Subject: Tracked robotic pool cleaner, 30,000 a year

Hello,

We build pool equipment for a large manufacturer that sells it under its own name and reopens our price every year. They want a tracked robotic pool cleaner for home pools up to 12 m long. It must clean floor, walls and waterline, and travel at least 10 m a minute.

It runs from their poolside box: 24 V, 150 W at most and 120 W in steady work, with a data line. The box's 18 m floating cable is 13 mm thick and ends in a threaded three-pole plug, 18 mm across. Owners will haul the machine in by that cable with up to 100 N.

It has to draw 12 m³ of water an hour, hold back fine sand of 0.15 mm, and store at least 2.5 litres or 1 kg of wet debris. The owner empties it without tools and without turning it over. It is lifted out by hand while still full of water, so allow 140 N at the grip, and it should drain itself within 10 seconds.

The carton allows 440 mm length, 410 mm width and 225 mm height. Dry mass is 6.5 kg at most. It lives in chlorinated water and strong sun. We need IP68 at 3 m depth, and with the machine closed a 12 mm test finger must not reach moving blades.

Our works cost has to stay under 210 euros, and we expect to give away about 3 % each year, so parts and assembly minutes matter more to us than tooling.

We have our own presses for plastics, a machining cell, sheet-metal work and an assembly hall with leak testing. Around us are foundries, die casters, rubber and foam moulders, extruders, spring makers, thermoformers, forges and electronics assemblers.

Please send a proposal.

Regards,
Product manager, pool equipment

# The design

**What the pool asks of the tracks**

Floats bring the machine to about 4 to 5 N heavy under water. Climbing a wall then takes 5 N of weight, about 2 N of drag and, with 0.5 N m allowed for the brush, 10 N at the track: 17 N. At the waterline a third of the dry weight (56 N) hangs in air, which makes about 36 N. The lifting load of 140 N is the machine plus some 8.5 litres of water. At 3 m depth the seals see 30 kPa.

**Pump behind, filter in front**

| Choice | Options | Result |
|---|---|---|
| Pump and filter | Side by side | 240 mm housing with its drive barrels + 71 mm basket at its narrowest + 125 mm for both wheel sides = 436 mm, over 410 |
| | Filter above pump | 16 mm floor gap + 162 mm from housing to duct leaves 47 mm for basket, lid and outlet: shallow, and debris must be lifted past the pump |
| | Filter tray under pump | Opens at the underside, so the owner turns it over |
| | **Filter ahead of pump** | Chosen; lifts out from above |
| Track drive | Gear motor straight on the wheel | 0.5 N m / 0.0545 m = 9 N a track, 18 N in all, under 36 |
| | **Pinion and ring gear in the wheel** | Chosen; 70 N in all |
| Brush drive | Own motor | A fourth motor, with its own shaft seal and driver |
| | **From the right front wheel** | Chosen for cost |
| Sealing | A pod for each motor | Three housings and three cable entries |
| | **One housing for all three motors and the board** | Chosen for cost |

The hull itself is the pump's suction chamber. Water enters a 135 × 35 mm slot, lifts a silicone valve, passes the mesh and leaves through the top.

**Drives and tracks**

Each bought gear motor gives 160 rpm and 0.5 N m. A 13-tooth pinion in a 56-tooth ring, module 1.5, brings that to 37 rpm and, after gear losses, 1.9 N m. One wheel turn moves 32 track teeth at 10.7 mm, so the speed is 0.21 m/s.

At the 4.6 N m peak the tooth force is 4.6 / 0.042 = 110 N. Over 7 mm of shared face that is 110 / (7 × 1.5 × 0.26) = 40 MPa, against some 130 MPa short-term strength for PBT-GF30; tooth fatigue must be tested. The side load bends the 8 mm shaft at its nose bearing: 117 N × 28 mm / 50 mm³ = 65 MPa. Without that ball bearing, the overhang would fall on the gearbox.

The endless TPU track has no tensioner. It goes on 5 mm short in about 900 mm: 0.56 % × 30 MPa × 109 mm² = 18 N. The 84 N peak pull slackens one run and TPU relaxes, so aged tracks must be tested for tooth jump; if it occurs, the idler must be made adjustable. The wheels' tooth gaps are closed alternately at the outer and inner end, so they guide the track both ways and the side plates are only covers.

The right front wheel's axle reaches 40 mm into the brush, whose far end steadies it. The fins press 1 mm into the floor.

**Pump and dry housing**

A 60 W motor at 2,800 rpm turns a 62 mm propeller of 60 mm pitch. Without slip it would move 2.8 m/s × 28 cm² = 28 m³/h, so 12 leaves room for slip and pressure loss.

The housing's lid seals radially on a 2.5 mm O-ring, squeezed by nearly a fifth. Depth pushes the lid home with about 470 N (30 kPa on 142 mm), so its four screws only retain it. The end caps seal the same way. The pump hangs on a brass gland with two lip seals.

With the lid open and the filter out, a hand can reach the pump's intake, and no lid switch stops the propeller. The 20 mm gap under the pump duct would let a 12 mm finger through to the blades, so 18 bars moulded to the duct stand in it, less than 7 mm apart, with a ring tying their feet. They leave about 26 of the gap's 34 cm² open.

**Opening, lifting and draining**

A rocker button frees the lid, two sprung plungers raise it 6 mm, and it swings to 105°. The filter lifts out by a finger grip. The handle's two screws go through the deck into the chassis; in a straight pull, 70 N on about 86 mm² of thread cylinder is 0.8 MPa. Eight flaps outside the hull are shut by suction and opened by the water's weight.

**Materials and processes**

The motors weigh 1.6 kg. A chassis of 1.5 mm stainless sheet, some 0.25 m², would take another 3 kg, so the hull is plastic with walls of 2.5 mm. At 30,000 a year moulds pay, and they form clips, keys and bosses that save assembly time.

| Pieces | Material | Process and what it asks |
|---|---|---|
| Chassis, slot covers, pump duct | ABS | Injection moulded; slides for the chassis' sides and rear |
| Deck, trim, lid, side plates, outlet cover | ASA, for the sun | Injection moulded; leaning shut-offs at clips |
| Motor housing and lid, caps, motor plates, handle, hinge arms, pinions, wheel bearings, drive hub, front axles | PBT-GF30 | Injection moulded; rounded roots |
| Wheels, idlers, brush plugs and bush, latch button, plungers, keepers, outlet lock and cam | Acetal | Injection moulded; drafted bores |
| Filter basket and cover, grommet | PP | Injection moulded, the basket over die-cut polyester mesh |
| Brush core | PP | Extruded tube, sawn |
| Propeller | PP-GF30 | Injection moulded; blades do not overlap |
| Tracks; brush sleeve and inlet surround | TPU; TPE | Injection moulded |
| Drain flaps; inlet valve | EPDM; silicone | Moulded; plugs strip from the cavity |
| Floats | Closed-cell foam | Moulded |
| Springs | Stainless 316, as 304 may pit in chlorinated water | Coiled |
| Gland; nut | Brass CW617N; C360 | Forged and turned; sawn hexagon bar, turned |
| Board | FR4 | Etched, machine-placed |

PBT runs against acetal in the gears and wheel bearings because it keeps its size under water.

Bought in: motors, 698 bearings, 8 × 16 × 7 lip seals, O-rings, cable connector, sponge washer, potting resin, cable tie, and stainless screws and washers.

**Cable and wiring**

The floating cable enters left of the handle through a split grommet and joins a short lead tied behind the pump. That lead is potted into the housing's lid. Wire loops inside let the plugs be fitted while the lid is up.

**Assembly and service**

1. Fit flaps, inlet surround and brush to the chassis.
2. Build and leak-test the motor unit, lower it in, and fix three screws.
3. Slide in the slot covers, pass the cable's plug through the deck's open hole, join it, and push on the floats.
4. Slide the finished deck down the cable; screw on deck, handle and grommet.
5. Fit pinions, wheels, idlers and tracks; clip on side plates and trim.
6. Drop in the filter.

For service, the motor unit comes out whole once the filter, trim, handle, grommet, deck, floats, slot covers, side plates, tracks, rear wheels and pinions are off. A coin opens the outlet cover above the propeller; the blades then lie bare, so the cover needs a warning to unplug first, not yet in the model.

**Check against the brief**

| Target | Verdict |
|---|---|
| 440 × 410 × 225 mm | Machine alone met: about 396 × 365 × 204, lock knob included. Missed with the fitted cable, which rises to about 260 as drawn: its exit must be laid flat |
| 6.5 kg | Met: 5.75 kg without the cable |
| 10 m/min | Met by calculation: 12.7 at the motors' rated load and 24 V, about 11 once the cable's two power cores drop 2.6 V; to be measured on the full cable |
| Floor, walls, waterline | Missed at the waterline, where suction under the inlet is too weak; floor and walls to be tested. Drive force is about twice the estimate, which leaves out water held in the hull above the waterline; grip is not proven |
| 24 V, 120 W steady, 150 W limit | 150 W met: controller holds 6 A, 144 W. 120 W not shown: 4.8 A, 115 W at rated currents; the propeller's draw must be measured |
| 12 m pool | Met up to 9 m wide: from the middle of a long side, √(6² + 9²) = 10.8 m plus 3 m of depth leaves 4 m of the box's 18 m cable for its distance from the water |
| Box's cable and plug | Met: 20 mm hole passes the 18 mm plug; the third pole carries the data |
| Cable pull 100 N | To be tested |
| 12 m³/h | To be tested, with the flow loss of the bars at the pump's intake |
| 0.15 mm sand | Missed at three 2 mm air vents in the filter cover and at gaps in the hull; the mesh itself has 0.1 mm openings |
| 2.5 litres, 1 kg | Volume met, about 3 litres; carrying 1 kg to be tested |
| Emptying without tools or turning over | Met |
| 140 N lift; drained in 10 s | Both to be tested; the flap windows total 6,800 mm² |
| IP68 at 3 m | To be tested |
| 12 mm finger, machine closed | Met: grille holes are 11.4 mm across corners |
| Chlorine and sun | To be tested; acetal needs a grade stabilised against both, the gland and nut a brass that resists dezincification, such as CW602N |
| 30,000 a year | Served by moulded pieces |
| 210 euros | Not costed: parts and assembly minutes must be priced before release, with the 3 % yearly cut; served by three motors, one housing, no tensioner and clipped covers |

Weak spots, all still open:

- At 12 m³/h the jet presses the machine to the wall with only about 5 N. Suction under the inlet must add the rest. At the waterline that rest is 21 N (5 + 2 + 19 − 5) with a friction coefficient of 1, but 47 N (26 / 0.5 − 5) with 0.5, a guess for wet tiles, and more with water held in the hull. The inlet as drawn adds about 18 N at best: 3.3 litres a second pass under its skirt through some 27 cm², narrow to 0.6 of that and reach 2 m/s, which makes 2.1 kPa on 87 cm². The inlet skirt's area and gap and the pump's pressure must be worked out for the worst of these.
- The brush tips move only about 9 % faster than the floor passes, so scrubbing is gentle. If cleaning tests find it too weak, the brush needs a step-up gear from its wheel.
- Gaps in the hull, about 600 mm² by estimate, let some water bypass the filter. To hold back the sand, these gaps need seals and the cover's vents need small floats that shut them once the air is out, at some cost in parts and minutes; wet mesh there would keep the air in and could stop the machine from sinking. That the floats shut out sand and drop again for air must be tested.
- The wheel gears run in pool water and will meet grit. Wear must be tested with sand, and a shield added if it is too fast.

**Stray sand, weak hold on the wall, high cable**

The model that follows has neither the seals and vent floats nor an inlet reworked for grip, nor a flat cable exit. Release waits for the sand, the grip and the cable's exit.

design.py (build123d, millimetres) builds the pieces and their assembly, and ends with product, the parts list, where each made piece names the folder of its shop programs. Its other words: bodies: what moves as one, the first standing still; joins: how the copies of a body hold; joints: a tree, each at 0 in the pose drawn; after: joints that move first; holds_by: the pair that keeps a setting, or hand, or load; flexible: thin and springy; stops: copies that meet at the end of a range; couples: gears, screws, belts and cables; followers: pushed along until they touch; rolls: how it runs on the floor; springs: their two ends; cables: drawn only; order: each copy with the way it comes from, and how far; show: about six seconds of the product at work; comes_out: pulls right out; along: threaded on before the wire is fixed; in_place: wound, tied or threaded where it sits; limbs: a latch, tab or flap that bends as part of its piece; yearly: how many are made in a year; spec: the ratings, loads, sizes and flows of such a product; drives: what moves each axis; tools: tool points with their payload. Part 1 of 4:

FILE: design.py
"""Tracked robotic pool cleaner. x to its right, y forward to the brush, z up from the pool floor."""

import math
from functools import cache

from build123d import *


SIDES = (-1, 1)
WALL = 2.5
GAP = 0.3  # between mouldings that lie side by side
CORNER_R, ROOT_R = WALL / 2, 0.6  # inside corners between walls, and at the roots of ribs
SHUT_OFF, GATE_ROOM = 3.5, 0.6  # degrees on edges along which a mould's halves slide shut; room for a gate's vestige
PILOT = {2.9: 2.3, 3.5: 2.8, 4.2: 3.35}  # cored holes for the thread-forming screws
CLEAR = {2.9: 3.3, 3.5: 4.0, 4.2: 4.7}

# Tracks and wheels. Places in the side view are (y, z).
PITCH, TRACK_TEETH = 10.4, 84  # the wheels' pitch; the track's count makes its own 0.3 longer in the middle of the fitted band
REAR_TEETH, FRONT_TEETH, IDLER_TEETH = 32, 31, 12
BAND_IN, BAND_OUT, CLEAT_TOP, TOOTH_TIP = -1.0, 2.2, 5.0, -5.2  # measured outward from the pitch line
BAND_MIDDLE = (BAND_IN + BAND_OUT) / 2  # keeps its length as the band bends
REAR_R, FRONT_R, IDLER_R = (n * PITCH / math.tau for n in (REAR_TEETH, FRONT_TEETH, IDLER_TEETH))
REAR, FRONT, IDLER = (-139.5, REAR_R + CLEAT_TOP), (141.2, FRONT_R + CLEAT_TOP), (-90, 112.8)
TRACK_X, TRACK_W, TRACK_TOOTH_W, CLEAT_W, FIRST_CLEAT = 164, 34, 21, 8.4, 19
TRACK_STRETCH = 0.9  # the band is drawn free, this far into its wheels: it goes on 5 mm short and runs at about 18 N
WHEEL_X, WHEEL_W, WHEEL_FLANGE, WHEEL_WEB = 143.5, 33, 5, 21
GUIDE_PLAY, GUIDE_T, TREAD_LEAN, GATE_R, GATES = 0.3, 2, 3, 17.5, (60, 180, 300)
BEARING_D, BEARING_X, HUB_X, HUB_END, STUB_D, STUB_END = 20, 142, 148.5, 171.5, 9.6, 166
IDLER_X, IDLER_W, IDLER_PIN = 152, 20, 10
MODULE, PINION_TEETH, RING_TEETH, GEAR_W, PINION_X = 1.5, 13, 56, 8, 146
GEAR_CENTRES, PINION_ANGLE = MODULE * (RING_TEETH - PINION_TEETH) / 2, 38
DRIVE = (REAR[0] + GEAR_CENTRES * math.cos(math.radians(PINION_ANGLE)), REAR[1] + GEAR_CENTRES * math.sin(math.radians(PINION_ANGLE)))
PLATE_X, PLATE_EDGE_X, PLATE_INSET = 182.5, 178, -2.4
SOCKETS, SOCKET_D, SOCKET_X = ((70, 89), (70, 41), (-53, 100), (-48, 45)), 15, 146
PLATE_CLIPS, CLIP_W = ((45, 97, 1), (-26, 103, 1), (5, 28, -1)), 10  # y, z, and the barb up or down
SADDLE_RIBS, STUB_RIBS, STUB_KEY = (18, 58), (95, 140, 180, 225, 270, 310, 345), 1.1  # angles; half a key's width

# The top shell stands on a plane that falls toward the front; h is the height above that plane.
RIM_Z, RIM_TILT, BOW = 141.7, 0.112, 800
RIM_PLACE = Plane((0, 0, RIM_Z), x_dir=(1, 0, 0), z_dir=(0, RIM_TILT, 1)).location
# Outlines in plan: (z at y = 0, fall per mm of y, half width, rear, front, rear corner, front corner)
TUB = [(15, 0, 129.8, -162, 150, 24, 40), (88, 0, 131.1, -174, 152, 33, 40), (RIM_Z - 23, RIM_TILT, 132, -178, 154, 39, 40),
       (RIM_Z - 18, RIM_TILT, 133.5, -180.5, 156, 38, 40), (RIM_Z - 13.5, RIM_TILT, 139, -185, 164, 37, 38),
       (RIM_Z - 5.5, RIM_TILT, 170.5, -189.7, 178, 55, 51), (RIM_Z, RIM_TILT, 171.5, -190.5, 179, 56, 52)]
TUB_WALL_LEAN = [(1, 0), (1, 0), (1, 0.15), (0.85, 0.5), (0.5, 0.9), (0.9, 0.8), (1, 0)]  # share of the wall that goes inward and upward at each outline
BAND = [(RIM_Z + 0.2, RIM_TILT, 171.5, -190.5, 179, 56, 52), (RIM_Z + 13, RIM_TILT, 159.5, -177, 164, 51, 47), (RIM_Z + 27, RIM_TILT, 141.5, -155.2, 143, 41, 39)]
SEAM_H, SEAM_GAP = 25, 0.5
SEAM = (RIM_Z + SEAM_H, RIM_TILT, 144.5, -158.7, 146.5, 43, 40)
TOP_Z = 200
CROWN = [(RIM_Z + SEAM_H - 1.8, RIM_TILT, 149.5, -162.7, 153, 47, 45), (RIM_Z + 42.8, 0.07, 108, -139, 54, 31, 42), (TOP_Z, 0, 76, -117, -18, 20, 20)]
SKIN, BAND_WALL = 2.4, 3.3  # the crown's wall taken upright, the band's taken level
FLOOR_Z, RAMP_Y, RAMP, TUNNEL_R = 16, -85, 0.18, 58.5
HOUSING_X, HOUSING_END, HOUSING_UNDER, FRONT_HOUSING_X = 104, 142.5, 3.4, 113
POCKET_HALF, POCKET_Y, POCKET_Z, POCKET_R, POCKET_LIP = 59.5, -122.5, 123.3, 17, 2.5
HANDLE_HALF, HANDLE_Y, HANDLE_HOLES = 68, -168, (-41.5, 0, 41.5)
POCKET_VENT, POCKET_VENT_L, POCKET_VENT_H = (-171, 156.3), 11, 3.6
CABLE_AT, CABLE_D, RECESS_D, RECESS_Z, GROMMET_D = (-108, -117), 13, 43, 179, 20
GROMMET_T, GROMMET_SCREW_R, GROMMET_BOSS_Z = 3, 14.5, 168
DECK_SCREWS = [(s * x, y) for s in SIDES for x, y in ((154.5, -62), (154.5, 45), (90, 154))]
HANDLE_SCREWS = [(s * 79, -173) for s in SIDES]
DECK_SOCKET, DECK_SLOT = 8.2, 1.2  # the deck's sockets and screw holes are this much longer than wide
TRIM_GATE_W, OUTLET_GATE_W = 20, 5
TRIM_CLIPS, TRIM_FRONT_CLIP, TRIM_CATCH, TRIM_CLIP_HALF = (-90, -15, 85), 66, 8, 4.9
LID_Y, LID_GAP, OPENING_HALF, OPENING_Y = -28.8, 2.2, 132, 121
HINGE, HINGE_X, HINGE_PIN, ARM_T, ARM_R, ARM_FOOT_Z, ARM_SCREWS, KEEPER_Y = (-70, 170), 126, 6, 4, (43, 50.5), 164, (-12, 4), -87.5
ARM_FOOT_T, ARM_FOOT_W, ARM_LEG, LID_OPEN, KEEPER_T = 3.5, 10, -101.2, 105, 3
LATCH_Z, BUTTON_HALF, BUTTON_Y, BUTTON_TOP, CATCH_X, CATCH_Y = 126, 19, (148, 170.4), 139.5, 13.5, 135
LATCH_PIVOT, LATCH_PIN, LATCH_SWING, LATCH_HALF, LATCH_TOP, LATCH_SCREW = (133.6, 139.5), 3, 13.5, 21.5, 141.5, (26.5, 137.7)
LATCH_SEAT = LATCH_PIVOT[1] - LATCH_PIN / 2 - 0.1
BAY_HALF, BAY_WALL, BASKET_GUIDE_X, RIM_RIB, SEAT_GAP = 32, 2.2, 95, (5.6, 7.2), 0.1
SPRING_Y, SPRING_Z, SPRING_D, SPRING_WIRE = OPENING_Y + BAY_WALL, 132, 7, 0.7
SPRING_L = BUTTON_Y[0] - SPRING_Y
PLUNGER, PLUNGER_TOP, PLUNGER_D, PLUNGER_CAP, PLUNGER_STEM, PLUNGER_LIFT, PLUNGER_SPARE = (45, 131.5), 152, 13.4, 3.2, 6.4, 6, 1
POP_SPRING_D, POP_SPRING_WIRE, POP_SPRING_L = 9.4, 0.7, 12
CUP_Z = PLUNGER_TOP - PLUNGER_CAP - POP_SPRING_L
STEM_END = CUP_Z - SKIN - PLUNGER_LIFT
SHELF_HALF, SHELF_LAP = 120.5, 1.5
OUTLET_HALF, OUTLET_L, OUTLET_D, LOCK_AT, LOCK_D = 57, 72, 65, (44, -66), 21
LOCK_PLAY, LOCK_PAD_D, LOCK_PAD_T, LOCK_PAD_SEAT, LOCK_PAD_RECESS, OUTLET_HOOKS = 0.2, 18, 3, 1.2, 0.6, (-16, 16)
LOCK_HEAD, LOCK_SHANK, LOCK_DETENT, CAM_R, CAM_W, CAM_SOCKET, CAM_T = 3, 8, 0.4, 8, 4.2, 3, 4.8
CAM_Z = TOP_Z - 2 * WALL - LOCK_DETENT - 0.05

# Underside and filter
SLOT_Y, SLOT_L, SLOT_W, PLUG_D = 45, 135, 35, 4
SURROUND_PLUGS = [(x, s * 24.5) for s in SIDES for x in (-68, -34, 0, 34, 68)] + [(s * 75, y) for s in SIDES for y in (-10, 10)]
FLAP_W, FLAP_L, FLAP_T, FLAP_PLUGS = 32, 52, 1.5, ((-8, 20), (8, 20))
FLOOR_FLAP_X, FLOOR_FLAPS, SIDE_FLAP_Z, SIDE_FLAPS = 102, (48, -8), 60, (42, 8)
BASKET_Z, BASKET_H, BASKET_WALL, BASKET_HALF, BASKET_Y, BASKET_DRAFT, MESH_T = 22.5, 10, 2, 120.5, 7, 0.0175, 0.4
BASKET_STEPS = [(BASKET_Z, None, 78, 1), (62, None, 78.6, 0.1), (82, None, 83.5, 0.4), (100, None, 96, 0.8), (112, None, 111, 0.9), (118, None, 115.4, 1), (122, -23.3, 116.8, 1), (175, -24.3, 117.7, 0)]  # z, rear, front, upward share of the wall
HOOD_H, STOP_Y, STOP_H, VENTS = 38.5, 8, 10, (-60, 0, 60)
SKIRT_HALF, SKIRT_H, SKIRT_T, SKIRT_GAP, SKIRT_LEAD = 116, 9, 1.6, 0.2, (0.6, 2)  # the cover's skirts; their lead-in is this wide and this high
GRIP_HALF, GRIP_Y, GRIP_Z = 38, (30, 58), (150, 171.5)  # the roof over the fingers, which lies over the basket's centre of mass; their room
TAB_Y, TAB_W, TAB_T, TAB_LUG_W, BASKET_FEET = 45, 26, 1.7, 12, [(0, 14)] + [(s * 111, y) for s in SIDES for y in (18, 72)]
TAB_Z = RIM_Z + BASKET_H - RIM_TILT * TAB_Y
TAB_CATCH = TAB_Z - 13
CHIMNEY_Z, VALVE_PLUGS = 40, [(x, -16.5) for x in (-60, -30, 0, 30, 60)]
VALVE_L, VALVE_W, VALVE_R, VALVE_T, VALVE_HINGE_T, VALVE_HINGE_W = SLOT_L + 7, SLOT_W + 7.5, 5, 3, 1.2, 11.5

# Brush
BRUSH_L, CORE_AF, CORE_WALL, FINS, FIN_T, FIN_TABS, FIN_PRESS = 219, 50, 2, 12, 1.8, 9, 1
CORE_L = BRUSH_L - 2 * ROOT_R  # ends at the fillets of its plugs
AXLE_SEAT, AXLE_SEAT_END, AXLE_JOURNAL, AXLE_PIN, AXLE_TIP, AXLE_SCREW_R = 34, 133, 29, 20, 72, 24.5

# Motor unit
PUMP_Y, CASE_R, CASE_TOP, CASE_BOTTOM, BOWL_R = -72, 73, 107, 33, 52
BARREL_R, BARREL_END, CAP_T, CAP_EAR, NOSE_D, NOSE_END = 22.5, 120, 4, 28, 24, 144.5
SPIGOT_D, SPIGOT_L, MOTOR_PLATE_T, CAP_KEYS, RING_GAP, RING_ROOM = 40, 6, 4, (90, 180, 270), 1.55, 2.8
MOTOR_X, NOSE_BEARING_X, NOSE_BEARING_D, NOSE_BEARING_W = BARREL_END - SPIGOT_L - MOTOR_PLATE_T, 129.2, 19, 6  # ball bearing 698
GEARBOX_D, GEARBOX_L, CAN_L, GEARBOX_PCD, GEARBOX_PILOT, SHAFT_D, SHAFT_FLAT, SHAFT_END, SEAL_D, SEAL_W = 36, 30, 54, 28, 22, 8, 7, 158, 16, 7
LID_SCREW_R, LID_PILOT, FOOT_R, FEET = 77.5, 10.5, 81.5, ((-90, 44), (24, 34), (156, 34))  # feet: angle about the pump, height
TURRET_R, TURRET_Z, TURRET_T, DUCT_SCREW_R = 36, 133, 4, 41
LEAD_AT, LEAD_D, LEAD_Z = (49, -14), 6, 126  # from the pump's axis
PUMP_D, PUMP_L, PUMP_PCD, PUMP_PILOT, PUMP_SHAFT_TOP = 63, 80, 50, 25, 169
GLAND_D, GLAND_FLANGE, GLAND_THREAD, GLAND_PITCH, GLAND_THREAD_L, GLAND_NECK, GLAND_L, NUT_AF, NUT_T = 61, 5, 33, 1.5, 15, 26, 24, 50, 6
GLAND_BORE, GLAND_PILOT_L, GLAND_SEAT, NUT_CHAMFER, DIAGONALS = 10, 2.5, GLAND_L - 2 * SEAL_W - 0.5, 0.2, (45, 135, 225, 315)
GLAND_KEY, GLAND_HOLE = (-PUMP_PCD / 2, 0), 4.5
PUMP_FACE = TURRET_Z - TURRET_T - GLAND_FLANGE
PROP_Z, PROP_D, PROP_HUB, PROP_L, PROP_PITCH, BLADE_SPAN = 151, 62, 19, 24, 60, 96
DUCT_Z, DUCT_TOP = 153, TOP_Z - 2 * WALL - 0.2
BOARD_Z, BOARD_T, BOARD_R, BOARD_HOLE_R, BOARD_BACK, BOARD_SCREW_R = 82, 1.6, 66, 33.5, -18, 57
PLUGS = {"supply": (47, -11), "right": (51, 27), "left": (-48, -11), "pump": (12, 41)}  # the board's sockets, from the pump's axis
CONNECTOR, CONNECTOR_D, CONNECTOR_L, TIE_X = (-157, CASE_TOP - 9), 18, 60, -18
WAY_HALF, SHUTTER_X, SHUTTER_T, SHUTTER_LAP, CURB_Z, CURB_END = 12.2, 132.5, 2, 1.1, 150.6, 159.5
SADDLE_HALF = WAY_HALF + 2.6
FLOAT_AT, FLOAT_POST, FLOAT_LEVELS = (101, -64), 12, (FLOOR_Z + WALL, 117, 164, 191)
FLOAT_FRONT, FLOAT_OUT, FLOAT_IN, FLOAT_REAR = -42.5, 118, (82, 66, 42), (-81, -149)  # inner faces from the leg upward; rear faces of leg and head
RIB_CROSS, LOWEST = (0, -36), REAR[1] - REAR_R + HOUSING_UNDER


# ---------------------------------------------------------------- plain shapes

def slope(degrees):
    return math.tan(math.radians(degrees))


def polar(r, degrees, centre=(0, 0)):
    return (centre[0] + r * math.cos(math.radians(degrees)), centre[1] + r * math.sin(math.radians(degrees)))


def rim_z(y, h=0):
    return RIM_Z + h - RIM_TILT * y


def peg(start, end, d, draft=1.0):
    """A round boss or pin, d across at its start, narrowing toward its end by the draft."""
    way = Vector(end) - Vector(start)
    plane = Plane(start, z_dir=way)
    return Solid.make_cone(d / 2, d / 2 - way.length * slope(draft), way.length, plane) if draft else Solid.make_cylinder(d / 2, way.length, plane)


def grown(points, by):
    """A polygon with every side moved outward."""
    turn = math.copysign(1, sum(a[0] * b[1] - b[0] * a[1] for a, b in zip(points, points[1:] + points[:1])))
    moved = []
    for before, here, after in zip(points[-1:] + points[:-1], points, points[1:] + points[:1]):
        n1, n2 = (Vector(b[1] - a[1], a[0] - b[0]).normalized() * turn for a, b in ((before, here), (here, after)))
        shift = (n1 + n2) * (by / (1 + n1.dot(n2)))
        moved.append((here[0] + shift.X, here[1] + shift.Y, *here[2:]))
    return moved


def point(axis, at, u, v):
    """Across x the two sizes are (y, z), across y (x, z), across z (x, y)."""
    return Vector({"x": (at, u, v), "y": (u, at, v), "z": (u, v, at)}[axis])


def contour(axis, at, points):
    """A polygon across an axis; a corner with a third number is rounded by that radius."""
    spots, bends = [point(axis, at, *p[:2]) for p in points], []
    for before, here, after, corner in zip(spots[-1:] + spots[:-1], spots, spots[1:] + spots[:1], points):
        a, b = (before - here).normalized(), (after - here).normalized()
        half = math.radians(a.get_angle(b)) / 2
        bends.append([p for r in corner[2:] for p in (here + a * (r / math.tan(half)), here + (a + b).normalized() * (r / math.sin(half) - r), here + b * (r / math.tan(half)))] or [here])
    return Wire([e for a, b in zip(bends, bends[1:] + bends[:1]) for e in ([Edge.make_three_point_arc(*a)] if a[1:] else []) + [Edge.make_line(a[-1], b[0])]])


def prism(axis, span, points, draft=0.0):
    """A polygon drawn along an axis; with draft it narrows from the first end of the span to the second."""
    points = list(points)
    first = contour(axis, span[0], points)
    if not draft:
        return Solid.extrude(Face(first), point(axis, span[1] - span[0], 0, 0))
    last = contour(axis, span[1], grown(points, -abs(span[1] - span[0]) * slope(draft)))
    return Solid.make_loft([first, last], ruled=True)


def rounded(axis, at, u, v, r):
    """A rectangle with round corners."""
    (u0, u1), (v0, v1) = sorted(u), sorted(v)
    centres = [(u1 - r, v1 - r), (u0 + r, v1 - r), (u0 + r, v0 + r), (u1 - r, v0 + r)]
    arcs = [[point(axis, at, *polar(r, 90 * k + a, c)) for a in (0, 45, 90)] for k, c in enumerate(centres)]
    return Wire([e for a, b in zip(arcs, arcs[1:] + arcs[:1]) for e in (Edge.make_three_point_arc(*a), Edge.make_line(a[2], b[0]))])


def block(x, y, z, draft=0.0, axis="z", r=0.0):
    """A box between these limits; with draft it narrows from the first limit on the axis to the second; r rounds the edges along the axis."""
    span, u, v = {"x": (x, y, z), "y": (y, x, z), "z": (z, x, y)}[axis]
    (u0, u1), (v0, v1) = sorted(u), sorted(v)
    if not r:
        return prism(axis, span, [(u0, v0), (u1, v0), (u1, v1), (u0, v1)], draft)
    if not draft:
        return Solid.extrude(Face(rounded(axis, span[0], u, v, r)), point(axis, span[1] - span[0], 0, 0))
    d = abs(span[1] - span[0]) * slope(draft)
    return Solid.make_loft([rounded(axis, span[0], u, v, r), rounded(axis, span[1], (u0 + d, u1 - d), (v0 + d, v1 - d), max(r - d, 0.3))], ruled=True)


def about(middle, half):
    return (middle - half, middle + half)


def turned(points):
    """An outline of (radius, z) turned about z."""
    return Solid.revolve(Face(contour("y", 0, points)), 360, Axis.Z)


def inside_corners(part, *within, sharper=55):
    """The edges at which two faces meet in a notch, but for those across a rib's end: all of them, or those whose middles lie within these bodies."""
    sides = {}
    for face in part.faces():
        for edge in face.edges():
            sides.setdefault(edge, []).append(face)
    turns = {edge: faces[0].normal_at(edge @ 0.5).get_signed_angle(faces[1].normal_at(edge @ 0.5), edge % 0.5) for edge, faces in sides.items() if len(faces) == 2}
    ridges = {vertex for edge, turn in turns.items() if turn > sharper for vertex in edge.vertices()}
    across_rib = lambda edge: edge.length < WALL + 0.5 and ridges.issuperset(edge.vertices())
    return [edge for edge, turn in turns.items() if turn < -sharper and not across_rib(edge) and (not within or any(body.is_inside(edge @ 0.5) for body in within))]


def spun(shape, degrees):
    return shape.rotate(Axis.Z, degrees)


def both(shapes):
    """Shapes of the right side, and their mirror images."""
    shapes = shapes if isinstance(shapes, list) else [shapes]
    return shapes + [s.mirror(Plane.YZ) for s in shapes]


def axle(side, x, centre, angle=0.0):
    """The place of a piece whose z runs outward along a cross axis, turned by angle from forward toward up."""
    return Plane((side * x, *centre), x_dir=(0, *polar(1, angle)), z_dir=(side, 0, 0)).location


# ---------------------------------------------------------------- the outer form

def outline(row, inset=0.0, lift=0.0):
    """A plan outline with straight sides, bowed ends and round corners, on its sloping plane."""
    z, tilt, half, rear, front, rear_corner, front_corner = row
    half, bow, stretch, ends = half - inset, BOW - inset, math.hypot(1, tilt), []
    for way, tip, r in ((-1, rear, rear_corner - inset), (1, front, front_corner - inset)):
        tip = tip * stretch - way * inset
        swing = math.degrees(math.asin((half - r) / (bow - r)))
        centre = polar(bow - r, way * (90 - swing), (0, tip - way * bow))
        ends.append([polar(r, way * (90 - swing) * f, centre) for f in (0, 0.5, 1)] + [(0, tip)])
    plane = Plane((0, 0, z + lift), x_dir=(1, 0, 0), z_dir=(0, tilt, 1))
    (a, b), (c, d) = ([[plane.from_local_coords((s * x, y, 0)) for x, y in end] for end in ends] for s in (1, -1))
    arc = Edge.make_three_point_arc
    return Wire([Edge.make_line(a[0], b[0]), arc(*b[:3]), arc(b[2], b[3], d[2]), arc(*d[2::-1]),
                 Edge.make_line(d[0], c[0]), arc(*c[:3]), arc(c[2], a[3], a[2]), arc(*a[2::-1])])


def below(h):
    """All that lies under a plane h above the rim."""
    return prism("x", (-300, 300), [(-300, rim_z(-300, h)), (300, rim_z(300, h)), (300, -100), (-300, -100)])


def above(h):
    return prism("x", (-300, 300), [(-300, rim_z(-300, h)), (300, rim_z(300, h)), (300, 300), (-300, 300)])


@cache
def tub_walls(wall=0.0):
    """The tub's walls and flared rim, this far inside their outer face; a room stands open above the rim."""
    wires = [outline(row, wall * inward, wall * upward) for row, (inward, upward) in zip(TUB, TUB_WALL_LEAN)]
    return Solid.make_loft(wires + [outline(TUB[-1], wall - 0.1, 6)] * bool(wall), ruled=True)


@cache
def tub(wall=0.0):
    """The tub with its floor, the ramp behind it and the tunnel for the brush."""
    r, floor = TUNNEL_R + wall, FLOOR_Z + wall
    with BuildPart() as body:
        with BuildSketch(Plane.YZ):
            with BuildLine():
                Polyline(polar(r, 90.7, FRONT), (220, FRONT[1] + r + 1), (220, 220), (-220, 220), (-220, floor + RAMP * (220 + RAMP_Y)), (RAMP_Y, floor), (FRONT[0] - r - 1, floor), polar(r, 178.5, FRONT))
                ThreePointArc(polar(r, 178.5, FRONT), polar(r, 135, FRONT), polar(r, 90.7, FRONT))
            make_face()
        extrude(amount=200, both=True)
        add(tub_walls(wall), mode=Mode.INTERSECT)
    return body.part.solid()


def tub_side(z):
    """x of the side wall's outer face."""
    return TUB[0][2] + (z - TUB[0][0]) * (TUB[1][2] - TUB[0][2]) / (TUB[1][0] - TUB[0][0])


@cache
def rear_housing(wall=0.0):
    """The drum behind the right rear wheel, with the facets of its inner end; a room stands open toward the wheel."""
    r, x = REAR_R - HOUSING_UNDER - wall, HOUSING_X + wall
    end = HOUSING_END + 2 * bool(wall)
    root, mouth = (r - 0.4, r + 0.1) if wall else (r + 0.2, r - 0.2)
    drum = axle(1, 0, REAR) * turned([(0, x - 6), (root, x - 6), (mouth, end), (0, end)])
    for at, normal in (((x, 0, 96), (1, 0, 0.02)), ((x + 0.1, -168, 96), (1, 0.3, 0.02)), ((x + 6 + 0.15 * wall, -160, 38), (1, 0.14, 0.45))):
        drum = drum.split(Plane(at, z_dir=normal), Keep.TOP)
    return drum


@cache
def band(inset=0.0):
    """The sloping band between the rim and the seam."""
    body = Solid.make_loft([outline(row, inset * k) for row, k in zip(BAND, (0.9, 1, 1.15))])
    return body.fuse(Solid.extrude(Face(outline(BAND[0], inset * 0.9)), (0, 0, -3)), Solid.extrude(Face(outline(BAND[-1], inset * 1.15)), (0, 0, 3))) if inset else body


@cache
def crown(drop=0.0):
    """All that lies under the domed top, lowered by drop."""
    dome = Solid.make_loft([outline(row, 0, -drop) for row in CROWN])
    return dome.fuse(Solid.extrude(Face(outline(CROWN[0], 0, -drop)), (0, 0, -70)))


@cache
def seam(inset=0.0, draft=0.8):
    """All that lies inside the seam between band and crown; it widens downward by the draft."""
    return Solid.make_loft([outline(SEAM, inset + lift * slope(draft), lift) for lift in (-60, 50)], ruled=True)


@cache
def pocket(wall=0.0):
    """The hand's room under the handle, grown by a wall: open upward and to the rear."""
    half, front, floor = POCKET_HALF + wall, POCKET_Y + wall, POCKET_Z - wall
    with BuildPart() as room:
        with BuildSketch(Plane.XY.offset(floor)):
            with Locations((0, (front - 230) / 2)):
                Rectangle(2 * half, front + 230)
        extrude(amount=90, taper=-1.5)
        fillet([e for e in room.edges() if e.center().Y > -225 and e.center().Z < floor + 80], POCKET_R + wall)
    return room.part.solid()


# ---------------------------------------------------------------- the track's path

@cache
def track_runs(offset=0.0):
    """The loop from under the rear wheel forward and round: (centre, radius, first angle, last angle) of each wheel's arc."""
    wheels = [(REAR, REAR_R), (FRONT, FRONT_R), (IDLER, IDLER_R)]
    normals = []
    for (a, ra), (b, rb) in zip(wheels, wheels[1:] + wheels[:1]):
        normals.append(math.degrees(math.atan2(b[1] - a[1], b[0] - a[0]) - math.acos((ra - rb) / math.dist(a, b))))
    return [(c, r + offset, first, first + (last - first) % 360) for (c, r), first, last in zip(wheels[1:] + wheels[:1], normals, normals[1:] + normals[:1])]


def track_loop(axis, at, offset):
    arcs = [[point(axis, at, *polar(r, a, c)) for a in (first, (first + last) / 2, last)] for c, r, first, last in track_runs(offset)]
    return Wire([e for a, b in zip(arcs[-1:] + arcs[:-1], arcs) for e in (Edge.make_line(a[2], b[0]), Edge.make_three_point_arc(*b))])


@cache
def track_stations():
    """For each tooth, evenly spaced along the band's middle: its point on the pitch line, its outward angle, and the wheel that it lies on."""
    runs, legs = track_runs(), []
    for (c0, r0, _, leave), (c, r, first, last) in zip(runs[-1:] + runs[:-1], runs):
        legs += [(math.dist(polar(r0, leave, c0), polar(r, first, c)), polar(r0, leave, c0), 0, first), (math.radians(last - first) * (r + BAND_MIDDLE), c, r, first)]
    step, stations = sum(leg[0] for leg in legs) / TRACK_TEETH, []
    for k in range(TRACK_TEETH):
        s = (FIRST_CLEAT + k * step) % (step * TRACK_TEETH)
        for length, start, r, angle in legs:
            if s <= length:
                angle += math.degrees(s / (r + BAND_MIDDLE)) if r else 0
                stations.append((polar(r, angle, start), angle, start) if r else (polar(s, angle + 90, start), angle, None))
                break
            s -= length
    return stations


def mesh_angle(centre):
    """Where a tooth of the track lies on that wheel."""
    angles = [angle for _, angle, on in track_stations() if on == centre]
    return angles[len(angles) // 2]


# ---------------------------------------------------------------- chassis and top

def stub(root):
    """A wheel's stub along z: a ribbed screw boss, the ring that seats the bearing, and four keys between them."""
    ring = turned([(10.1, root), (13, root), (12.5, HUB_X - GAP), (10.25, HUB_X - GAP)])
    steps = [(11, root), (11, HUB_X - GAP), (7.4, HUB_X - GAP), (7.2, STUB_END - 2.3)]
    key = prism("y", (-2, 2), steps + [(-x, z) for x, z in steps[::-1]]) & block((-12, 12), about(0, STUB_KEY + (HUB_X - root) * slope(0.6)), (root, STUB_END), 0.6)
    return [peg((0, 0, root), (0, 0, STUB_END), STUB_D + 2 * (STUB_END - root) * slope(0.6), 0.6), ring, spun(key, 45), spun(key, 135)]


def blind_hole(start, end, d, draft=0.1):
    """Its core pin's end is rounded."""
    pin = peg(start, end, d, draft)
    return pin.fillet(ROOT_R, pin.edges().sort_by(Axis(start, Vector(end) - Vector(start)))[-1:])


def stub_hole(end, root, draft=0.3):
    return blind_hole((0, 0, end), (0, 0, root), PILOT[4.2] + 0.15, draft)


def flap_places():
    """The eight drain flaps, each with its z pointing into the tub."""
    lean = Vector(-1, 0, tub_side(1) - tub_side(0))
    floor = [Location((s * FLOOR_FLAP_X, y, FLOOR_Z), (0, 0, 0 if y < 0 else 180)) for s in SIDES for y in FLOOR_FLAPS]
    return floor + [Plane((s * tub_side(SIDE_FLAP_Z), y, SIDE_FLAP_Z), x_dir=(0, -s, 0), z_dir=(s * lean.X, 0, lean.Z)).location for s in SIDES for y in SIDE_FLAPS]


def slot_plan(start, grow=0.0):
    """In plan, the way down which the right drive's nose and shaft are lowered."""
    half = [(start, WAY_HALF + 1.5 * grow), (146 + grow, WAY_HALF + 1.5 * grow), (146 + grow, 5 + grow), (CURB_END + grow, 5 + grow)]
    return [(x, DRIVE[0] - y) for x, y in half] + [(x, DRIVE[0] + y) for x, y in half[::-1]]


def flap_holes(place):
    """A drain flap's two windows and the holes for its plugs."""
    return [place * block(about(0, FLAP_W / 2 - 3), span, (-1, 3.2), r=2) for span in ((-23, -6), (-3, 13))] + [place * peg((*at, -1), (*at, 3.2), PLUG_D + 0.2, 0) for at in FLAP_PLUGS]


def front_cheek(inside=0.0):
    """The plane of the right front housing's inner face."""
    return Plane((FRONT_HOUSING_X + inside, 0, FRONT[1]), z_dir=(1, 0, slope(0.6)))


def slot_blade(z, play=0.0):
    """The blade of the right slot's cover, or its grooves: a wedge that follows their draft."""
    return block((SHUTTER_X - play, SHUTTER_X + SHUTTER_T + play), about(DRIVE[0], WAY_HALF + SHUTTER_LAP + play), z, -0.5)


def drive_way():
    """The right drive's slot and the grooves of its cover; its round foot locates the drive's nose, and so the pinion."""
    groove = slot_blade((DRIVE[1], 165), 0.12)
    return [prism("z", (DRIVE[1], 165), slot_plan(122), -0.5), peg((122, *DRIVE), (146, *DRIVE), 2 * WAY_HALF, 0), groove]


@cache
def drum_inside():
    """What the right rear drum holds, to the middle of its wall and out to the stub's end."""
    return rear_housing(WALL / 2).fuse(axle(1, 0, REAR) * peg((0, 0, 140), (0, 0, STUB_END), 2 * (REAR_R - HOUSING_UNDER) - 8, 0))


def stub_rib(angle):
    """Ties the right rear wheel's stub to its drum."""
    r = REAR_R - HOUSING_UNDER
    rib = prism("y", (-2, 2), [(11.5, 100), (r, 100), (r, HOUSING_END - 1.2), (r - 8, HOUSING_END - 1.2), (14, HUB_X - 1.5), (11.5, HUB_X - 1.5)]) & block((0, 60), (-1.2, 1.2), (100, HUB_X), 0.55)
    return (axle(1, 0, REAR, angle) * rib) & drum_inside()


def drive_saddle():
    """In the right rear drum, for the drive's nose."""
    return block((128, HOUSING_END), about(DRIVE[0], SADDLE_HALF), (DRIVE[1] - SADDLE_HALF, 130), 0.6, "x", SADDLE_HALF - 0.1) & drum_inside()


def saddle_rib(angle):
    """Ties the saddle to the wheel's stub."""
    half = SADDLE_HALF - 1.2
    return stub_rib(angle).cut(block((100, 150), about(DRIVE[0], half), (DRIVE[1] - half, 130), 0, "x", half - 0.1))


def bay_walls(z, thin=0.0):
    """Round the lid's latch, from the first height to the second; they part the button's window from the pump's suction."""
    outer = block(about(0, BAY_HALF + BAY_WALL - thin), (OPENING_Y + thin, 200), z, 0.5, r=2.5)
    return outer.cut(block(about(0, BAY_HALF + thin), (OPENING_Y + BAY_WALL - thin, 210), z, -0.5, r=0.5))


def rim_rib():
    """The deck is screwed down on this rib, which shuts the tub all round."""
    outer, inner = (Solid.make_loft([outline(TUB[-1], inset + way * depth * slope(1), -depth) for depth in depths], ruled=True) for inset, way, depths in zip(RIM_RIB, SIDES, ((0, 14), (-1, 15))))
    return [outer.cut(inner), bay_walls((110, 130), 0.1) & below(0) & block((-50, 50), (100, TUB[-1][4] - RIM_RIB[1] + 0.2), (100, 140))]


def trim_relief(grow=0.0):
    """In the front of the rim; it clears the vestige of the trim's gate."""
    return block(about(0, TRIM_GATE_W / 2 + 2 + grow), (TUB[-1][4] - WALL - 1.5 - grow, 190), (130, 110), SHUT_OFF) & above(-GATE_ROOM - grow)


def make_chassis():
    y, front_r = DRIVE[0], FRONT_R - HOUSING_UNDER
    with BuildPart() as front_housing:
        add(axle(1, 0, FRONT, 90) * turned([(0, 110), (front_r + 0.5, 110), (front_r, HOUSING_END), (front_r - WALL, HOUSING_END), (front_r - WALL - 0.3, FRONT_HOUSING_X + 3.2), (0, FRONT_HOUSING_X + 3.2)]))
        fillet(inside_corners(front_housing.part), CORNER_R)
        add(axle(1, 0, FRONT, 90) * peg((0, 0, FRONT_HOUSING_X), (0, 0, AXLE_SEAT_END), AXLE_SEAT + 5.6))
        for k in SIDES:
            add(peg((FRONT_HOUSING_X, FRONT[0], FRONT[1] + k * AXLE_SCREW_R), (AXLE_SEAT_END, FRONT[0], FRONT[1] + k * AXLE_SCREW_R), 7.8))
        add(block((FRONT_HOUSING_X, AXLE_SEAT_END), about(FRONT[0], 2.2), about(FRONT[1], AXLE_SCREW_R), 0.5, "x"))
        add([axle(1, 0, FRONT, a) * block((19, front_r - 1.5), (-1, 1), (FRONT_HOUSING_X, AXLE_SEAT_END - 3), 0.5) for a in (0, 60, 120, 180, 240, 300)])
        fillet(inside_corners(front_housing.part), ROOT_R)
        split(bisect_by=front_cheek())
    with BuildPart() as chassis:
        add(tub())
        # wheel housings, stubs, and the sockets of the side plates
        add(both(prism("x", (110, FRONT_HOUSING_X + 3.2), [(76, FLOOR_Z), (120, FLOOR_Z), (152, 95), (154, 118), (76, 118)]).split(front_cheek())))
        fillet(inside_corners(chassis.part), CORNER_R)
        add(both(front_housing.part))
        fillet([e for e in inside_corners(chassis.part) if e.length > 50], CORNER_R)
        add(both(rear_housing()))
        fillet(inside_corners(chassis.part, *both(block((128, 135), (-150, -80), (0, 110)))), CORNER_R)
        add(both(rear_housing(WALL).cut(tub())), mode=Mode.SUBTRACT)
        add(both([axle(1, 0, REAR) * s for s in stub(112)] + [stub_rib(a) for a in STUB_RIBS] + [drive_saddle()]))
        wedges = [block((0, 125), (-115, -105), (18, 23)), block((0, 110), (-163, -155), (42, 56))]  # where the drum runs out into the ramp and the rear wall
        fillet(inside_corners(chassis.part, *both(drum_inside().cut(*wedges))), ROOT_R)
        add(both([peg((128, *IDLER), (IDLER_X - GAP, *IDLER), IDLER_PIN + 2.2), peg((IDLER_X - 1, *IDLER), (IDLER_X + IDLER_W + GAP, *IDLER), IDLER_PIN, 0.5)]))
        add(both([axle(1, 0, c) * turned([(SOCKET_D / 2 - 0.1, 128), (SOCKET_D / 2 + 2.1, 128), (SOCKET_D / 2 + 1.8, SOCKET_X), (SOCKET_D / 2 + 0.5, SOCKET_X), (SOCKET_D / 2 + 0.1, SOCKET_X - 1)]) for c in SOCKETS]))
        add(both(block((128, HOUSING_END), (-50, 78), (FLOOR_Z + 0.4, FLOOR_Z + 2.9), 1, "x")))  # skirt between the wheels
        fillet(inside_corners(chassis.part, block((-135, 135), (-85, 81), (FLOOR_Z + 2.5, 125))), CORNER_R)
        add(both([prism("x", (128, HOUSING_END - 1), [(c - 0.9, 18), (c + 0.9, 18), (c + 0.9, 28), (c - 0.9, 28)], 0.5) for c in (-45, -15, 25, 60)]))
        add(both(block((128, 137), about(y, WAY_HALF + 4.2), (DRIVE[1] - WALL, 140), 1, "x")))  # rails of the slot covers
        add(both([saddle_rib(a) for a in SADDLE_RIBS]))
        add(tub(WALL), mode=Mode.SUBTRACT)
        fillet(inside_corners(chassis.part, tub(WALL / 2), sharper=60), CORNER_R)
        # inside: curb of each drive slot, bosses, the throat, the floats' posts
        inside = both(prism("z", (128, CURB_Z), slot_plan(129.4, 3), 1)) + rim_rib()
        inside += [peg((x, c, rim_z(c, -20)), (x, c, rim_z(c, 5.5)), 7.8) for x, c in DECK_SCREWS]
        inside += [peg((x, c, rim_z(c, 1)), (x, c, 75), 7, -0.5) & below(0) for x, c in HANDLE_SCREWS]
        inside += [peg((*polar(FOOT_R, a, (0, PUMP_Y)), FLOOR_Z), (*polar(FOOT_R, a, (0, PUMP_Y)), z), 9.2) for a, z in FEET]
        inside += both(Pos(*FLOAT_AT) * turned([(FLOAT_POST / 2 - 2.2, FLOOR_Z), (FLOAT_POST / 2 + 0.3, FLOOR_Z), (FLOAT_POST / 2, 55), (FLOAT_POST / 2 - 1.7, 55)]))
        inside.append(block(about(0, SLOT_L / 2 + 2.2), about(SLOT_Y, SLOT_W / 2 + 2.2), (FLOOR_Z, 28), 1, r=4))
        add([s & tub(WALL / 2) for s in inside])
        roots = [block((-115, 115), (-165, 75), (FLOOR_Z + 1, 35)) & tub(WALL / 2)] + [peg((x, c, 116), (x, c, 160), 9, 0) for x, c in DECK_SCREWS]
        fillet(inside_corners(chassis.part, *roots), CORNER_R)
        # ribs under the floor, and the stub of the sprue
        ribs = [block((-80, 80), about(c, 0.9), (FLOOR_Z + 1, FLOOR_Z - 3), 1) for c in (-80, 8)]
        ribs += [block(about(x, 0.9), (-80.5, 8.5), (FLOOR_Z + 1, FLOOR_Z - 3), 1) for x in (-79.5, -11, 11, 79.5)]
        ribs += [Pos(*RIB_CROSS) * spun(block((-90.5, 90.5), (-0.9, 0.9), (FLOOR_Z + 1, FLOOR_Z - 3), 1), a) for a in (-29, 29)]
        add(ribs + [peg((*RIB_CROSS, FLOOR_Z + 1), (*RIB_CROSS, LOWEST - 0.4), 5.4, 1.5)])
        add(pocket(3 + GAP / 2), mode=Mode.SUBTRACT)
        add(both(drive_way()), mode=Mode.SUBTRACT)
        holes = both([axle(1, 0, REAR) * stub_hole(STUB_END, 131.5), axle(1, 0, IDLER) * stub_hole(IDLER_X + IDLER_W + GAP, 134), peg((AXLE_SEAT_END, *FRONT), (110, *FRONT), AXLE_SEAT + 0.3, 0.5)])
        holes += both([block((125, 135), about(c, CLIP_W / 2 + 0.25), (z - 2.1 * up, z + 1.3 * up)) for c, z, up in PLATE_CLIPS])
        holes.append(peg((0, OPENING_Y + 6, 110), (0, OPENING_Y + 6, 120), 4, 0))  # drains the latch's bay
        holes += both([blind_hole((AXLE_SEAT_END, FRONT[0], FRONT[1] + k * AXLE_SCREW_R), (FRONT_HOUSING_X + 3, FRONT[0], FRONT[1] + k * AXLE_SCREW_R), PILOT[3.5]) for k in SIDES])
        holes += [blind_hole((x, c, rim_z(c, 6)), (x, c, rim_z(c, -5.8)), PILOT[3.5]) for x, c in DECK_SCREWS]
        holes += [blind_hole((x, c, rim_z(c, 1)), (x, c, rim_z(c, -16)), PILOT[3.5]) for x, c in HANDLE_SCREWS]
        holes += [blind_hole((*polar(FOOT_R, a, (0, PUMP_Y)), z), (*polar(FOOT_R, a, (0, PUMP_Y)), z - 12), PILOT[4.2]) for a, z in FEET]
        holes.append(block(about(0, SLOT_L / 2), about(SLOT_Y, SLOT_W / 2), (30, FLOOR_Z - 1), 0.5, r=2))
        holes.append(peg((*BASKET_FEET[0], FLOOR_Z + WALL + 1), (*BASKET_FEET[0], FLOOR_Z + WALL - 0.4), 10))  # clears the stub of the basket's gate
        holes.append(trim_relief())
        holes += [peg((x, SLOT_Y + c, FLOOR_Z - 1), (x, SLOT_Y + c, FLOOR_Z + 4), PLUG_D + 0.2, 0) for x, c in SURROUND_PLUGS]
        holes += [hole for place in flap_places() for hole in flap_holes(place)]
        add(holes, mode=Mode.SUBTRACT)
    return chassis.part


def outlet_recess(grow=0.0, z=(TOP_Z - WALL, TOP_Z + 1)):
    return block(about(0, OUTLET_HALF + grow), about(PUMP_Y, OUTLET_L / 2 + grow), z, r=9 + grow)


def outlet_relief(grow=0.0):
    """In the recess' rear wall; it clears the vestige of the cover's gate."""
    return block(about(0, OUTLET_GATE_W / 2 + 1 + grow), (PUMP_Y - OUTLET_L / 2 - GATE_ROOM - grow, PUMP_Y - OUTLET_L / 2 + 1), (TOP_Z - WALL - grow, TOP_Z + 1), r=0.5)


def keyhole():
    """The way through the deck for the outlet lock's cam, turned across."""
    return peg((*LOCK_AT, 190), (*LOCK_AT, TOP_Z), LOCK_SHANK + 3, 0).fuse(block(about(LOCK_AT[0], CAM_R + 1.2), about(LOCK_AT[1], CAM_W / 2 + 0.2), (190, TOP_Z)))


def lock_stops():
    """Under the deck: one rib stops the cam at open and at locked, and two pips hold it at locked."""
    z, half = TOP_Z - 2 * WALL, CAM_W / 2
    rib = turned([(6, z + 1), (6.1, z - 3), (8.3, z - 3), (8.4, z + 1)]) & block((half + 0.03, 10), (half + 0.2, 10), (z - 3, z + 1))
    pip = Pos(-half - 1.9, 6.1) * turned([(0, z + 1), (1.8, z + 1), (1.8, z), (1, z - LOCK_DETENT), (0, z - LOCK_DETENT)])
    return [Pos(*LOCK_AT) * s for s in (rib, pip, spun(pip, 180))]


def grommet_screws():
    return [polar(GROMMET_SCREW_R, a, CABLE_AT) for a in (-90, 90)]


def trim_clip_places():
    """Each clip of the trim on the rim plane under the seam, its x pointing outward."""
    half, front, turn = SEAM[2], SEAM[4], math.degrees(math.asin(TRIM_FRONT_CLIP / BOW))
    y = polar(BOW, 90 - turn, (0, front - BOW))[1]
    return [Location((s * half, c, rim_z(c)), (0, 0, 90 - 90 * s)) for s in SIDES for c in TRIM_CLIPS] + [Location((s * TRIM_FRONT_CLIP, y, rim_z(y)), (0, 0, 90 - s * turn)) for s in SIDES]


def clip_notches():
    """In the deck's wall; through them the trim's clips are released from inside."""
    return [place * block((-3.5, 0.6), about(0, TRIM_CLIP_HALF + 0.35), (TRIM_CATCH + 0.15, -2), -SHUT_OFF) for place in trim_clip_places()]


def deck_slot(x, y, d, h, draft=0.0):
    """Points to the robot's middle: the deck stays centred on the chassis, however unequally the two mouldings shrink."""
    r, z = d / 2, [rim_z(y, level) for level in h]
    with BuildPart() as slot:
        with BuildSketch(Plane.XY.offset(z[0])):
            with Locations((x, y)):
                SlotCenterToCenter(DECK_SLOT, 2 * r, rotation=math.degrees(math.atan2(y, x)))
        extrude(amount=z[1] - z[0], taper=draft)
    return slot.part


@cache
def deck_body(wall=0.0):
    """The rear cover and the ledge under the lid as one lump, this far inside their outer face."""
    ledge, edge = SEAM_H - SKIN - GAP - wall, LID_Y - LID_GAP - wall
    return (seam(wall) & crown(wall)).cut(above(ledge) & block((-200, 200), (edge, 200), (0, 250)), below(-wall))


def latch_notch():
    """Its upper edge is the stop against which the spring holds the button."""
    return prism("y", (142.5, 180), [(s * (BAY_HALF + (rim_z(SEAM[4]) - z) * slope(SHUT_OFF)), z) for s, z in ((-1, 110), (1, 110), (1, LATCH_TOP + 0.02), (-1, LATCH_TOP + 0.02))])


def opening_curb():
    """Round the filter's opening; the shut lid lies on it."""
    outer = block(about(0, OPENING_HALF + SKIN), (-60, OPENING_Y + SKIN), (146, 190), 0.6, r=6 + SKIN).fuse(below(SEAM_H - SKIN - GAP) & seam(SKIN / 2))
    curb = outer.fillet(ROOT_R, inside_corners(outer)).cut(block(about(0, OPENING_HALF + 0.05), (-70, OPENING_Y + 0.05), (146, 190), -0.6, r=6))
    return curb & crown(SKIN + SEAT_GAP) & above(SEAM_H - 1.5 * SKIN) & block((-200, 200), (LID_Y - LID_GAP - 1, 200), (0, 250))


def pocket_vent(end=POCKET_HALF + 5):
    """A slot in the pocket's right wall, just under the handle."""
    return block((POCKET_HALF, end), about(POCKET_VENT[0], POCKET_VENT_L / 2), about(POCKET_VENT[1], POCKET_VENT_H / 2), -0.6, "x", 1.5)

def make_deck():
    edge = LID_Y - LID_GAP
    with BuildPart() as deck:
        add(Solid.make_loft([outline(TUB[-1], 5.2 + 0.03 * h, h) for h in (0, WALL)], ruled=True))
        add(deck_body())
        add([peg((x, y, rim_z(y, 1.4)), (x, y, rim_z(y, 8)), 13) for x, y in DECK_SCREWS])
        add(deck_body(SKIN), mode=Mode.SUBTRACT)
        fillet(inside_corners(deck.part), CORNER_R)
        # what hangs inside: the cable's cup, hinge lugs, the latch's lugs and bay, the plungers' cups, the outlet's seat
        inside = [peg((*CABLE_AT, TOP_Z), (*CABLE_AT, RECESS_Z - WALL), RECESS_D + 5.4, 2)]
        for x in about(HINGE_X, ARM_T / 2 + 1.8):
            inside += both(block(about(x, 1.4), (KEEPER_Y - 2, HINGE[0] + 6), (190, HINGE[1] - HINGE_PIN / 2 - 0.15), 0.5))
        inside += both(peg((HINGE_X, KEEPER_Y, 190), (HINGE_X, KEEPER_Y, HINGE[1] - HINGE_PIN / 2 - 0.15), 7, 0.5))
        inside += both([peg((*LATCH_SCREW, 152), (*LATCH_SCREW, LATCH_SEAT), 6.4, 0.5), block((LATCH_HALF + 0.15, LATCH_HALF + 3), (LATCH_PIVOT[0] - 4.2, LATCH_SCREW[1]), (152, LATCH_SEAT), 0.5)])
        # the bay's rear wall and two ribs keep the basket from catching under the ledge; two more hold the slot covers down on the drives' noses
        ribs = [bay_walls((152, 120))] + both(block(about(BASKET_GUIDE_X, 0.9), (OPENING_Y, 150), (152, 120), 0.5))
        ribs += both(block((SHUTTER_X - 2, 150), about(DRIVE[0], 1.1), (190, 150), 0.5))
        inside += [rib & above(0) for rib in ribs]
        inside += [peg((*at, RECESS_Z - 1), (*at, GROMMET_BOSS_Z), 7.4) for at in grommet_screws()]
        inside += both(block((3.7, 5.7), (SPRING_Y - 1, SPRING_Y + 3), (152, SPRING_Z - 3), 0.5))
        inside += both(peg((*PLUNGER, 152), (*PLUNGER, CUP_Z - SKIN), PLUNGER_D + 5))
        add([s & deck_body(SKIN / 2) for s in inside])
        fillet(inside_corners(deck.part), ROOT_R)
        add([outlet_recess(SKIN, (TOP_Z - 2 * WALL, TOP_Z)) & deck_body(SKIN / 2)] + lock_stops())
        # the pocket, whose rim stands proud of the tub's rear wall
        scoop = pocket(3) & tub_walls(-POCKET_LIP) & Solid.extrude(Face(outline(TUB[-1], 0.2, -1)), (0, 0, -60))
        add(pocket(3) & deck_body(SKIN / 2))
        fillet(inside_corners(deck.part, pocket(3.2) & above(2)), ROOT_R)
        add([scoop, pocket(3) & Solid.extrude(Face(outline(TUB[-1], 5.4, 1)), (0, 0, -3))])
        add([pocket(), *both(pocket_vent())], mode=Mode.SUBTRACT)
        add(block(about(0, OPENING_HALF), (edge - 8, OPENING_Y), (100, 210), r=6) & crown(SKIN + 0.4) & block((-200, 200), (edge - 4, 200), (0, 250)), mode=Mode.SUBTRACT)
        # a shelf under the lid's rear edge keeps the pump from drawing through the gap
        shelf = [block(about(0, SHELF_HALF), (edge - 2.4, end), (150, 250)) & crown(drop) for end, drop in ((edge, SKIN / 2), (LID_Y + SHELF_LAP, SKIN + SEAT_GAP))]
        add([s.cut(crown(SKIN + GAP + 1.8)) for s in shelf] + [opening_curb()])
        recess = peg((*CABLE_AT, TOP_Z + 2), (*CABLE_AT, RECESS_Z), RECESS_D + 0.8, 2)
        holes = [recess.fillet(1, recess.edges().group_by(Axis.Z)[0]), outlet_recess(), outlet_relief(), latch_notch()]
        holes += both(peg((*PLUNGER, CUP_Z), (*PLUNGER, 156), PLUNGER_D + 0.4, -0.6))
        holes += [deck_slot(x, y, DECK_SOCKET, (-2, 5.5), 2) for x, y in DECK_SCREWS]
        holes += both(block((HINGE_X - 7, HINGE_X + 7), about(HINGE[0], HINGE_PIN / 2 + 0.15), (160, HINGE[1])).fuse(peg((HINGE_X - 7, *HINGE), (HINGE_X + 7, *HINGE), HINGE_PIN + 0.3, 0)))
        pin = (LATCH_HALF, BAY_HALF - 1)
        holes += both(block(pin, about(LATCH_PIVOT[0], LATCH_PIN / 2 + 0.1), (130, LATCH_PIVOT[1])).fuse(peg((pin[0], *LATCH_PIVOT), (pin[1], *LATCH_PIVOT), LATCH_PIN + 0.2, 0)))
        add(holes, mode=Mode.SUBTRACT)
        holes = [peg((*CABLE_AT, 170), (*CABLE_AT, 182), GROMMET_D + 0.2, 0), peg((0, PUMP_Y, 190), (0, PUMP_Y, 200), OUTLET_D, 0), keyhole()]
        holes += [peg((*at, RECESS_Z + 1), (*at, GROMMET_BOSS_Z - 1), PILOT[3.5], 0.1) for at in grommet_screws()]
        holes += [block((-OUTLET_HALF + 2.5, -OUTLET_HALF + 8.5), about(PUMP_Y + y, 5.5), (190, 200)) for y in OUTLET_HOOKS]
        holes += [deck_slot(x, y, CLEAR[3.5], (-2, 9)) for x, y in DECK_SCREWS + HANDLE_SCREWS]
        holes += clip_notches()
        holes += both([block(about(CATCH_X, 5), (CATCH_Y - 4, CATCH_Y + 7.5), (144, 156)), peg((*PLUNGER, STEM_END), (*PLUNGER, CUP_Z + 1), PLUNGER_STEM + 0.4, 0)])
        holes += both([peg((HINGE_X, KEEPER_Y, 160), (HINGE_X, KEEPER_Y, 179), PILOT[2.9], 0.1), peg((*LATCH_SCREW, LATCH_SEAT - 1), (*LATCH_SCREW, LATCH_SEAT + 9.3), PILOT[2.9], 0.1)])
        add(holes, mode=Mode.SUBTRACT)
    return deck.part


def button_window():
    return block(about(0, BUTTON_HALF + 0.6), (155, 171), (100, 160), r=3.5)


def trim_clip_half(h):
    return TRIM_CLIP_HALF + (h - TRIM_CATCH) * slope(SHUT_OFF)


def make_trim_frame():
    with BuildPart() as trim:
        add(band())
        add(band(BAND_WALL), mode=Mode.SUBTRACT)
        add([seam(-SEAM_GAP, 2), block(about(0, HANDLE_HALF + GAP), (-200, -140), (100, 220)), button_window()], mode=Mode.SUBTRACT)
        for place in trim_clip_places():  # the rear pair, out of a finger's reach, has ramps and pulls off
            barb = TRIM_CATCH - (place.position.Y < LID_Y)
            hook = [(0.65, SEAM_H), (0.45, TRIM_CATCH), (-0.55, barb), (-0.55, barb - 0.8), (0.9, WALL + 0.4), (1.8, WALL + 0.4), (2.3, SEAM_H)]
            clip = prism("y", (-8, 8), hook) & block((-5, 5), about(0, trim_clip_half(SEAM_H)), (SEAM_H, 0), SHUT_OFF)
            add((place * clip) & band(BAND_WALL / 2))
    return trim.part


def handle_opening(grow=0.0):
    return block(about(0, POCKET_HALF + 1.6 + grow), (HANDLE_Y - grow, -120), (210, 150), 0.5, r=12 + grow)


def make_handle():
    with BuildPart() as handle:
        add(band() & block(about(0, HANDLE_HALF + 0.1), (-200, -140), (160, 220), 0.5))
        hollow = band(BAND_WALL) & block(about(0, HANDLE_HALF - 2.2), (-200, -140), (150, 220), 1)
        add(hollow.cut(handle_opening(2.2)), mode=Mode.SUBTRACT)
        # webs carry the bar's front wall through to the ears and brace the bar against twisting
        bar = band(BAND_WALL / 2) & above(WALL + 0.1)
        add(block(about(0, HANDLE_HALF - 1), (HANDLE_Y - 2.3, HANDLE_Y + 0.1), (190, 160), 0.6) & bar)
        add(both([block(about(at, 1.1), (-200, HANDLE_Y - 1), (190, 160), 0.6) & bar for at in (14, 30, 52)]))
        fillet(inside_corners(handle.part, above(WALL + 0.5)), ROOT_R)
        add(both(below(WALL + 0.1) & band(BAND_WALL + 0.3) & block((POCKET_HALF - 1, 90), (-200, -140), (100, 220))), mode=Mode.SUBTRACT)
        x, y = HANDLE_SCREWS[1]  # ribbed ears under the trim
        ear = block((HANDLE_HALF - 1.5, x + 6), (y - 4.6, y + 12), (rim_z(y, 0.5), rim_z(y, 5.4)), 1, r=1) & above(WALL)
        gusset = prism("y", (y, y + 13), [(HANDLE_HALF - 1, rim_z(y, 4)), (x + 5, rim_z(y, 4)), (x + 5, rim_z(y, 6)), (HANDLE_HALF - 1, rim_z(y, 13))])
        add(both([ear] + [gusset & block((60, 90), about(y + ahead, 1.1), (rim_z(y, 4), rim_z(y, 14)), 1) for ahead in (5.2, 10.2)]))
        holes = [handle_opening(), seam(-SEAM_GAP, SHUT_OFF)] + [peg((x, y, 150), (x, y, 175), CLEAR[3.5], 0) for x, y in HANDLE_SCREWS]
        holes += [block(about(x, 3), (HANDLE_Y - 4.6, HANDLE_Y - 2.2), (165, 190), r=1) for x in HANDLE_HOLES]
        add(holes, mode=Mode.SUBTRACT)
    return handle.part


def make_lid():
    with BuildPart() as lid:
        add(seam(0.6, 1) & crown() & block((-200, 200), (LID_Y, 200), (0, 250)))
        add(crown(SKIN), mode=Mode.SUBTRACT)
        # ribbed bosses for the arms, and the two catches
        under = both([peg((HINGE_X, y, 190), (HINGE_X, y, ARM_FOOT_Z), 7, 0.5) for y in ARM_SCREWS])
        gusset = prism("y", (-30, 30), [(HINGE_X, ARM_FOOT_Z), (HINGE_X - 2.5, ARM_FOOT_Z + 0.5), (HINGE_X - 26, 190), (HINGE_X, 190)])
        under += both([block(about(HINGE_X, 1.1), (LID_Y + 4, 85), (190, ARM_FOOT_Z), 0.6)] + [gusset & block((90, 130), about(y, 1), (190, ARM_FOOT_Z), 0.6) for y in ARM_SCREWS])
        catch = [(CATCH_Y - 0.3, 160), (CATCH_Y, LATCH_Z - 0.2), (CATCH_Y - 2.5, LATCH_Z - 0.2), (CATCH_Y - 2.5, LATCH_Z - 1), (CATCH_Y + 0.8, LATCH_Z - 5.5), (CATCH_Y + 2.4, LATCH_Z - 5.5), (CATCH_Y + 2.9, 160)]
        under += both(prism("x", about(CATCH_X, 5), catch) & block(about(CATCH_X, 4.2), (120, 150), (160, 120), 0.6))
        add([s & crown(SKIN / 2) for s in under])
        fillet(inside_corners(lid.part, above(0)), ROOT_R)
        add(both([peg((HINGE_X, y, ARM_FOOT_Z), (HINGE_X, y, 190), PILOT[2.9], 0.3) & crown(SKIN + 0.1) for y in ARM_SCREWS]), mode=Mode.SUBTRACT)
    return lid.part
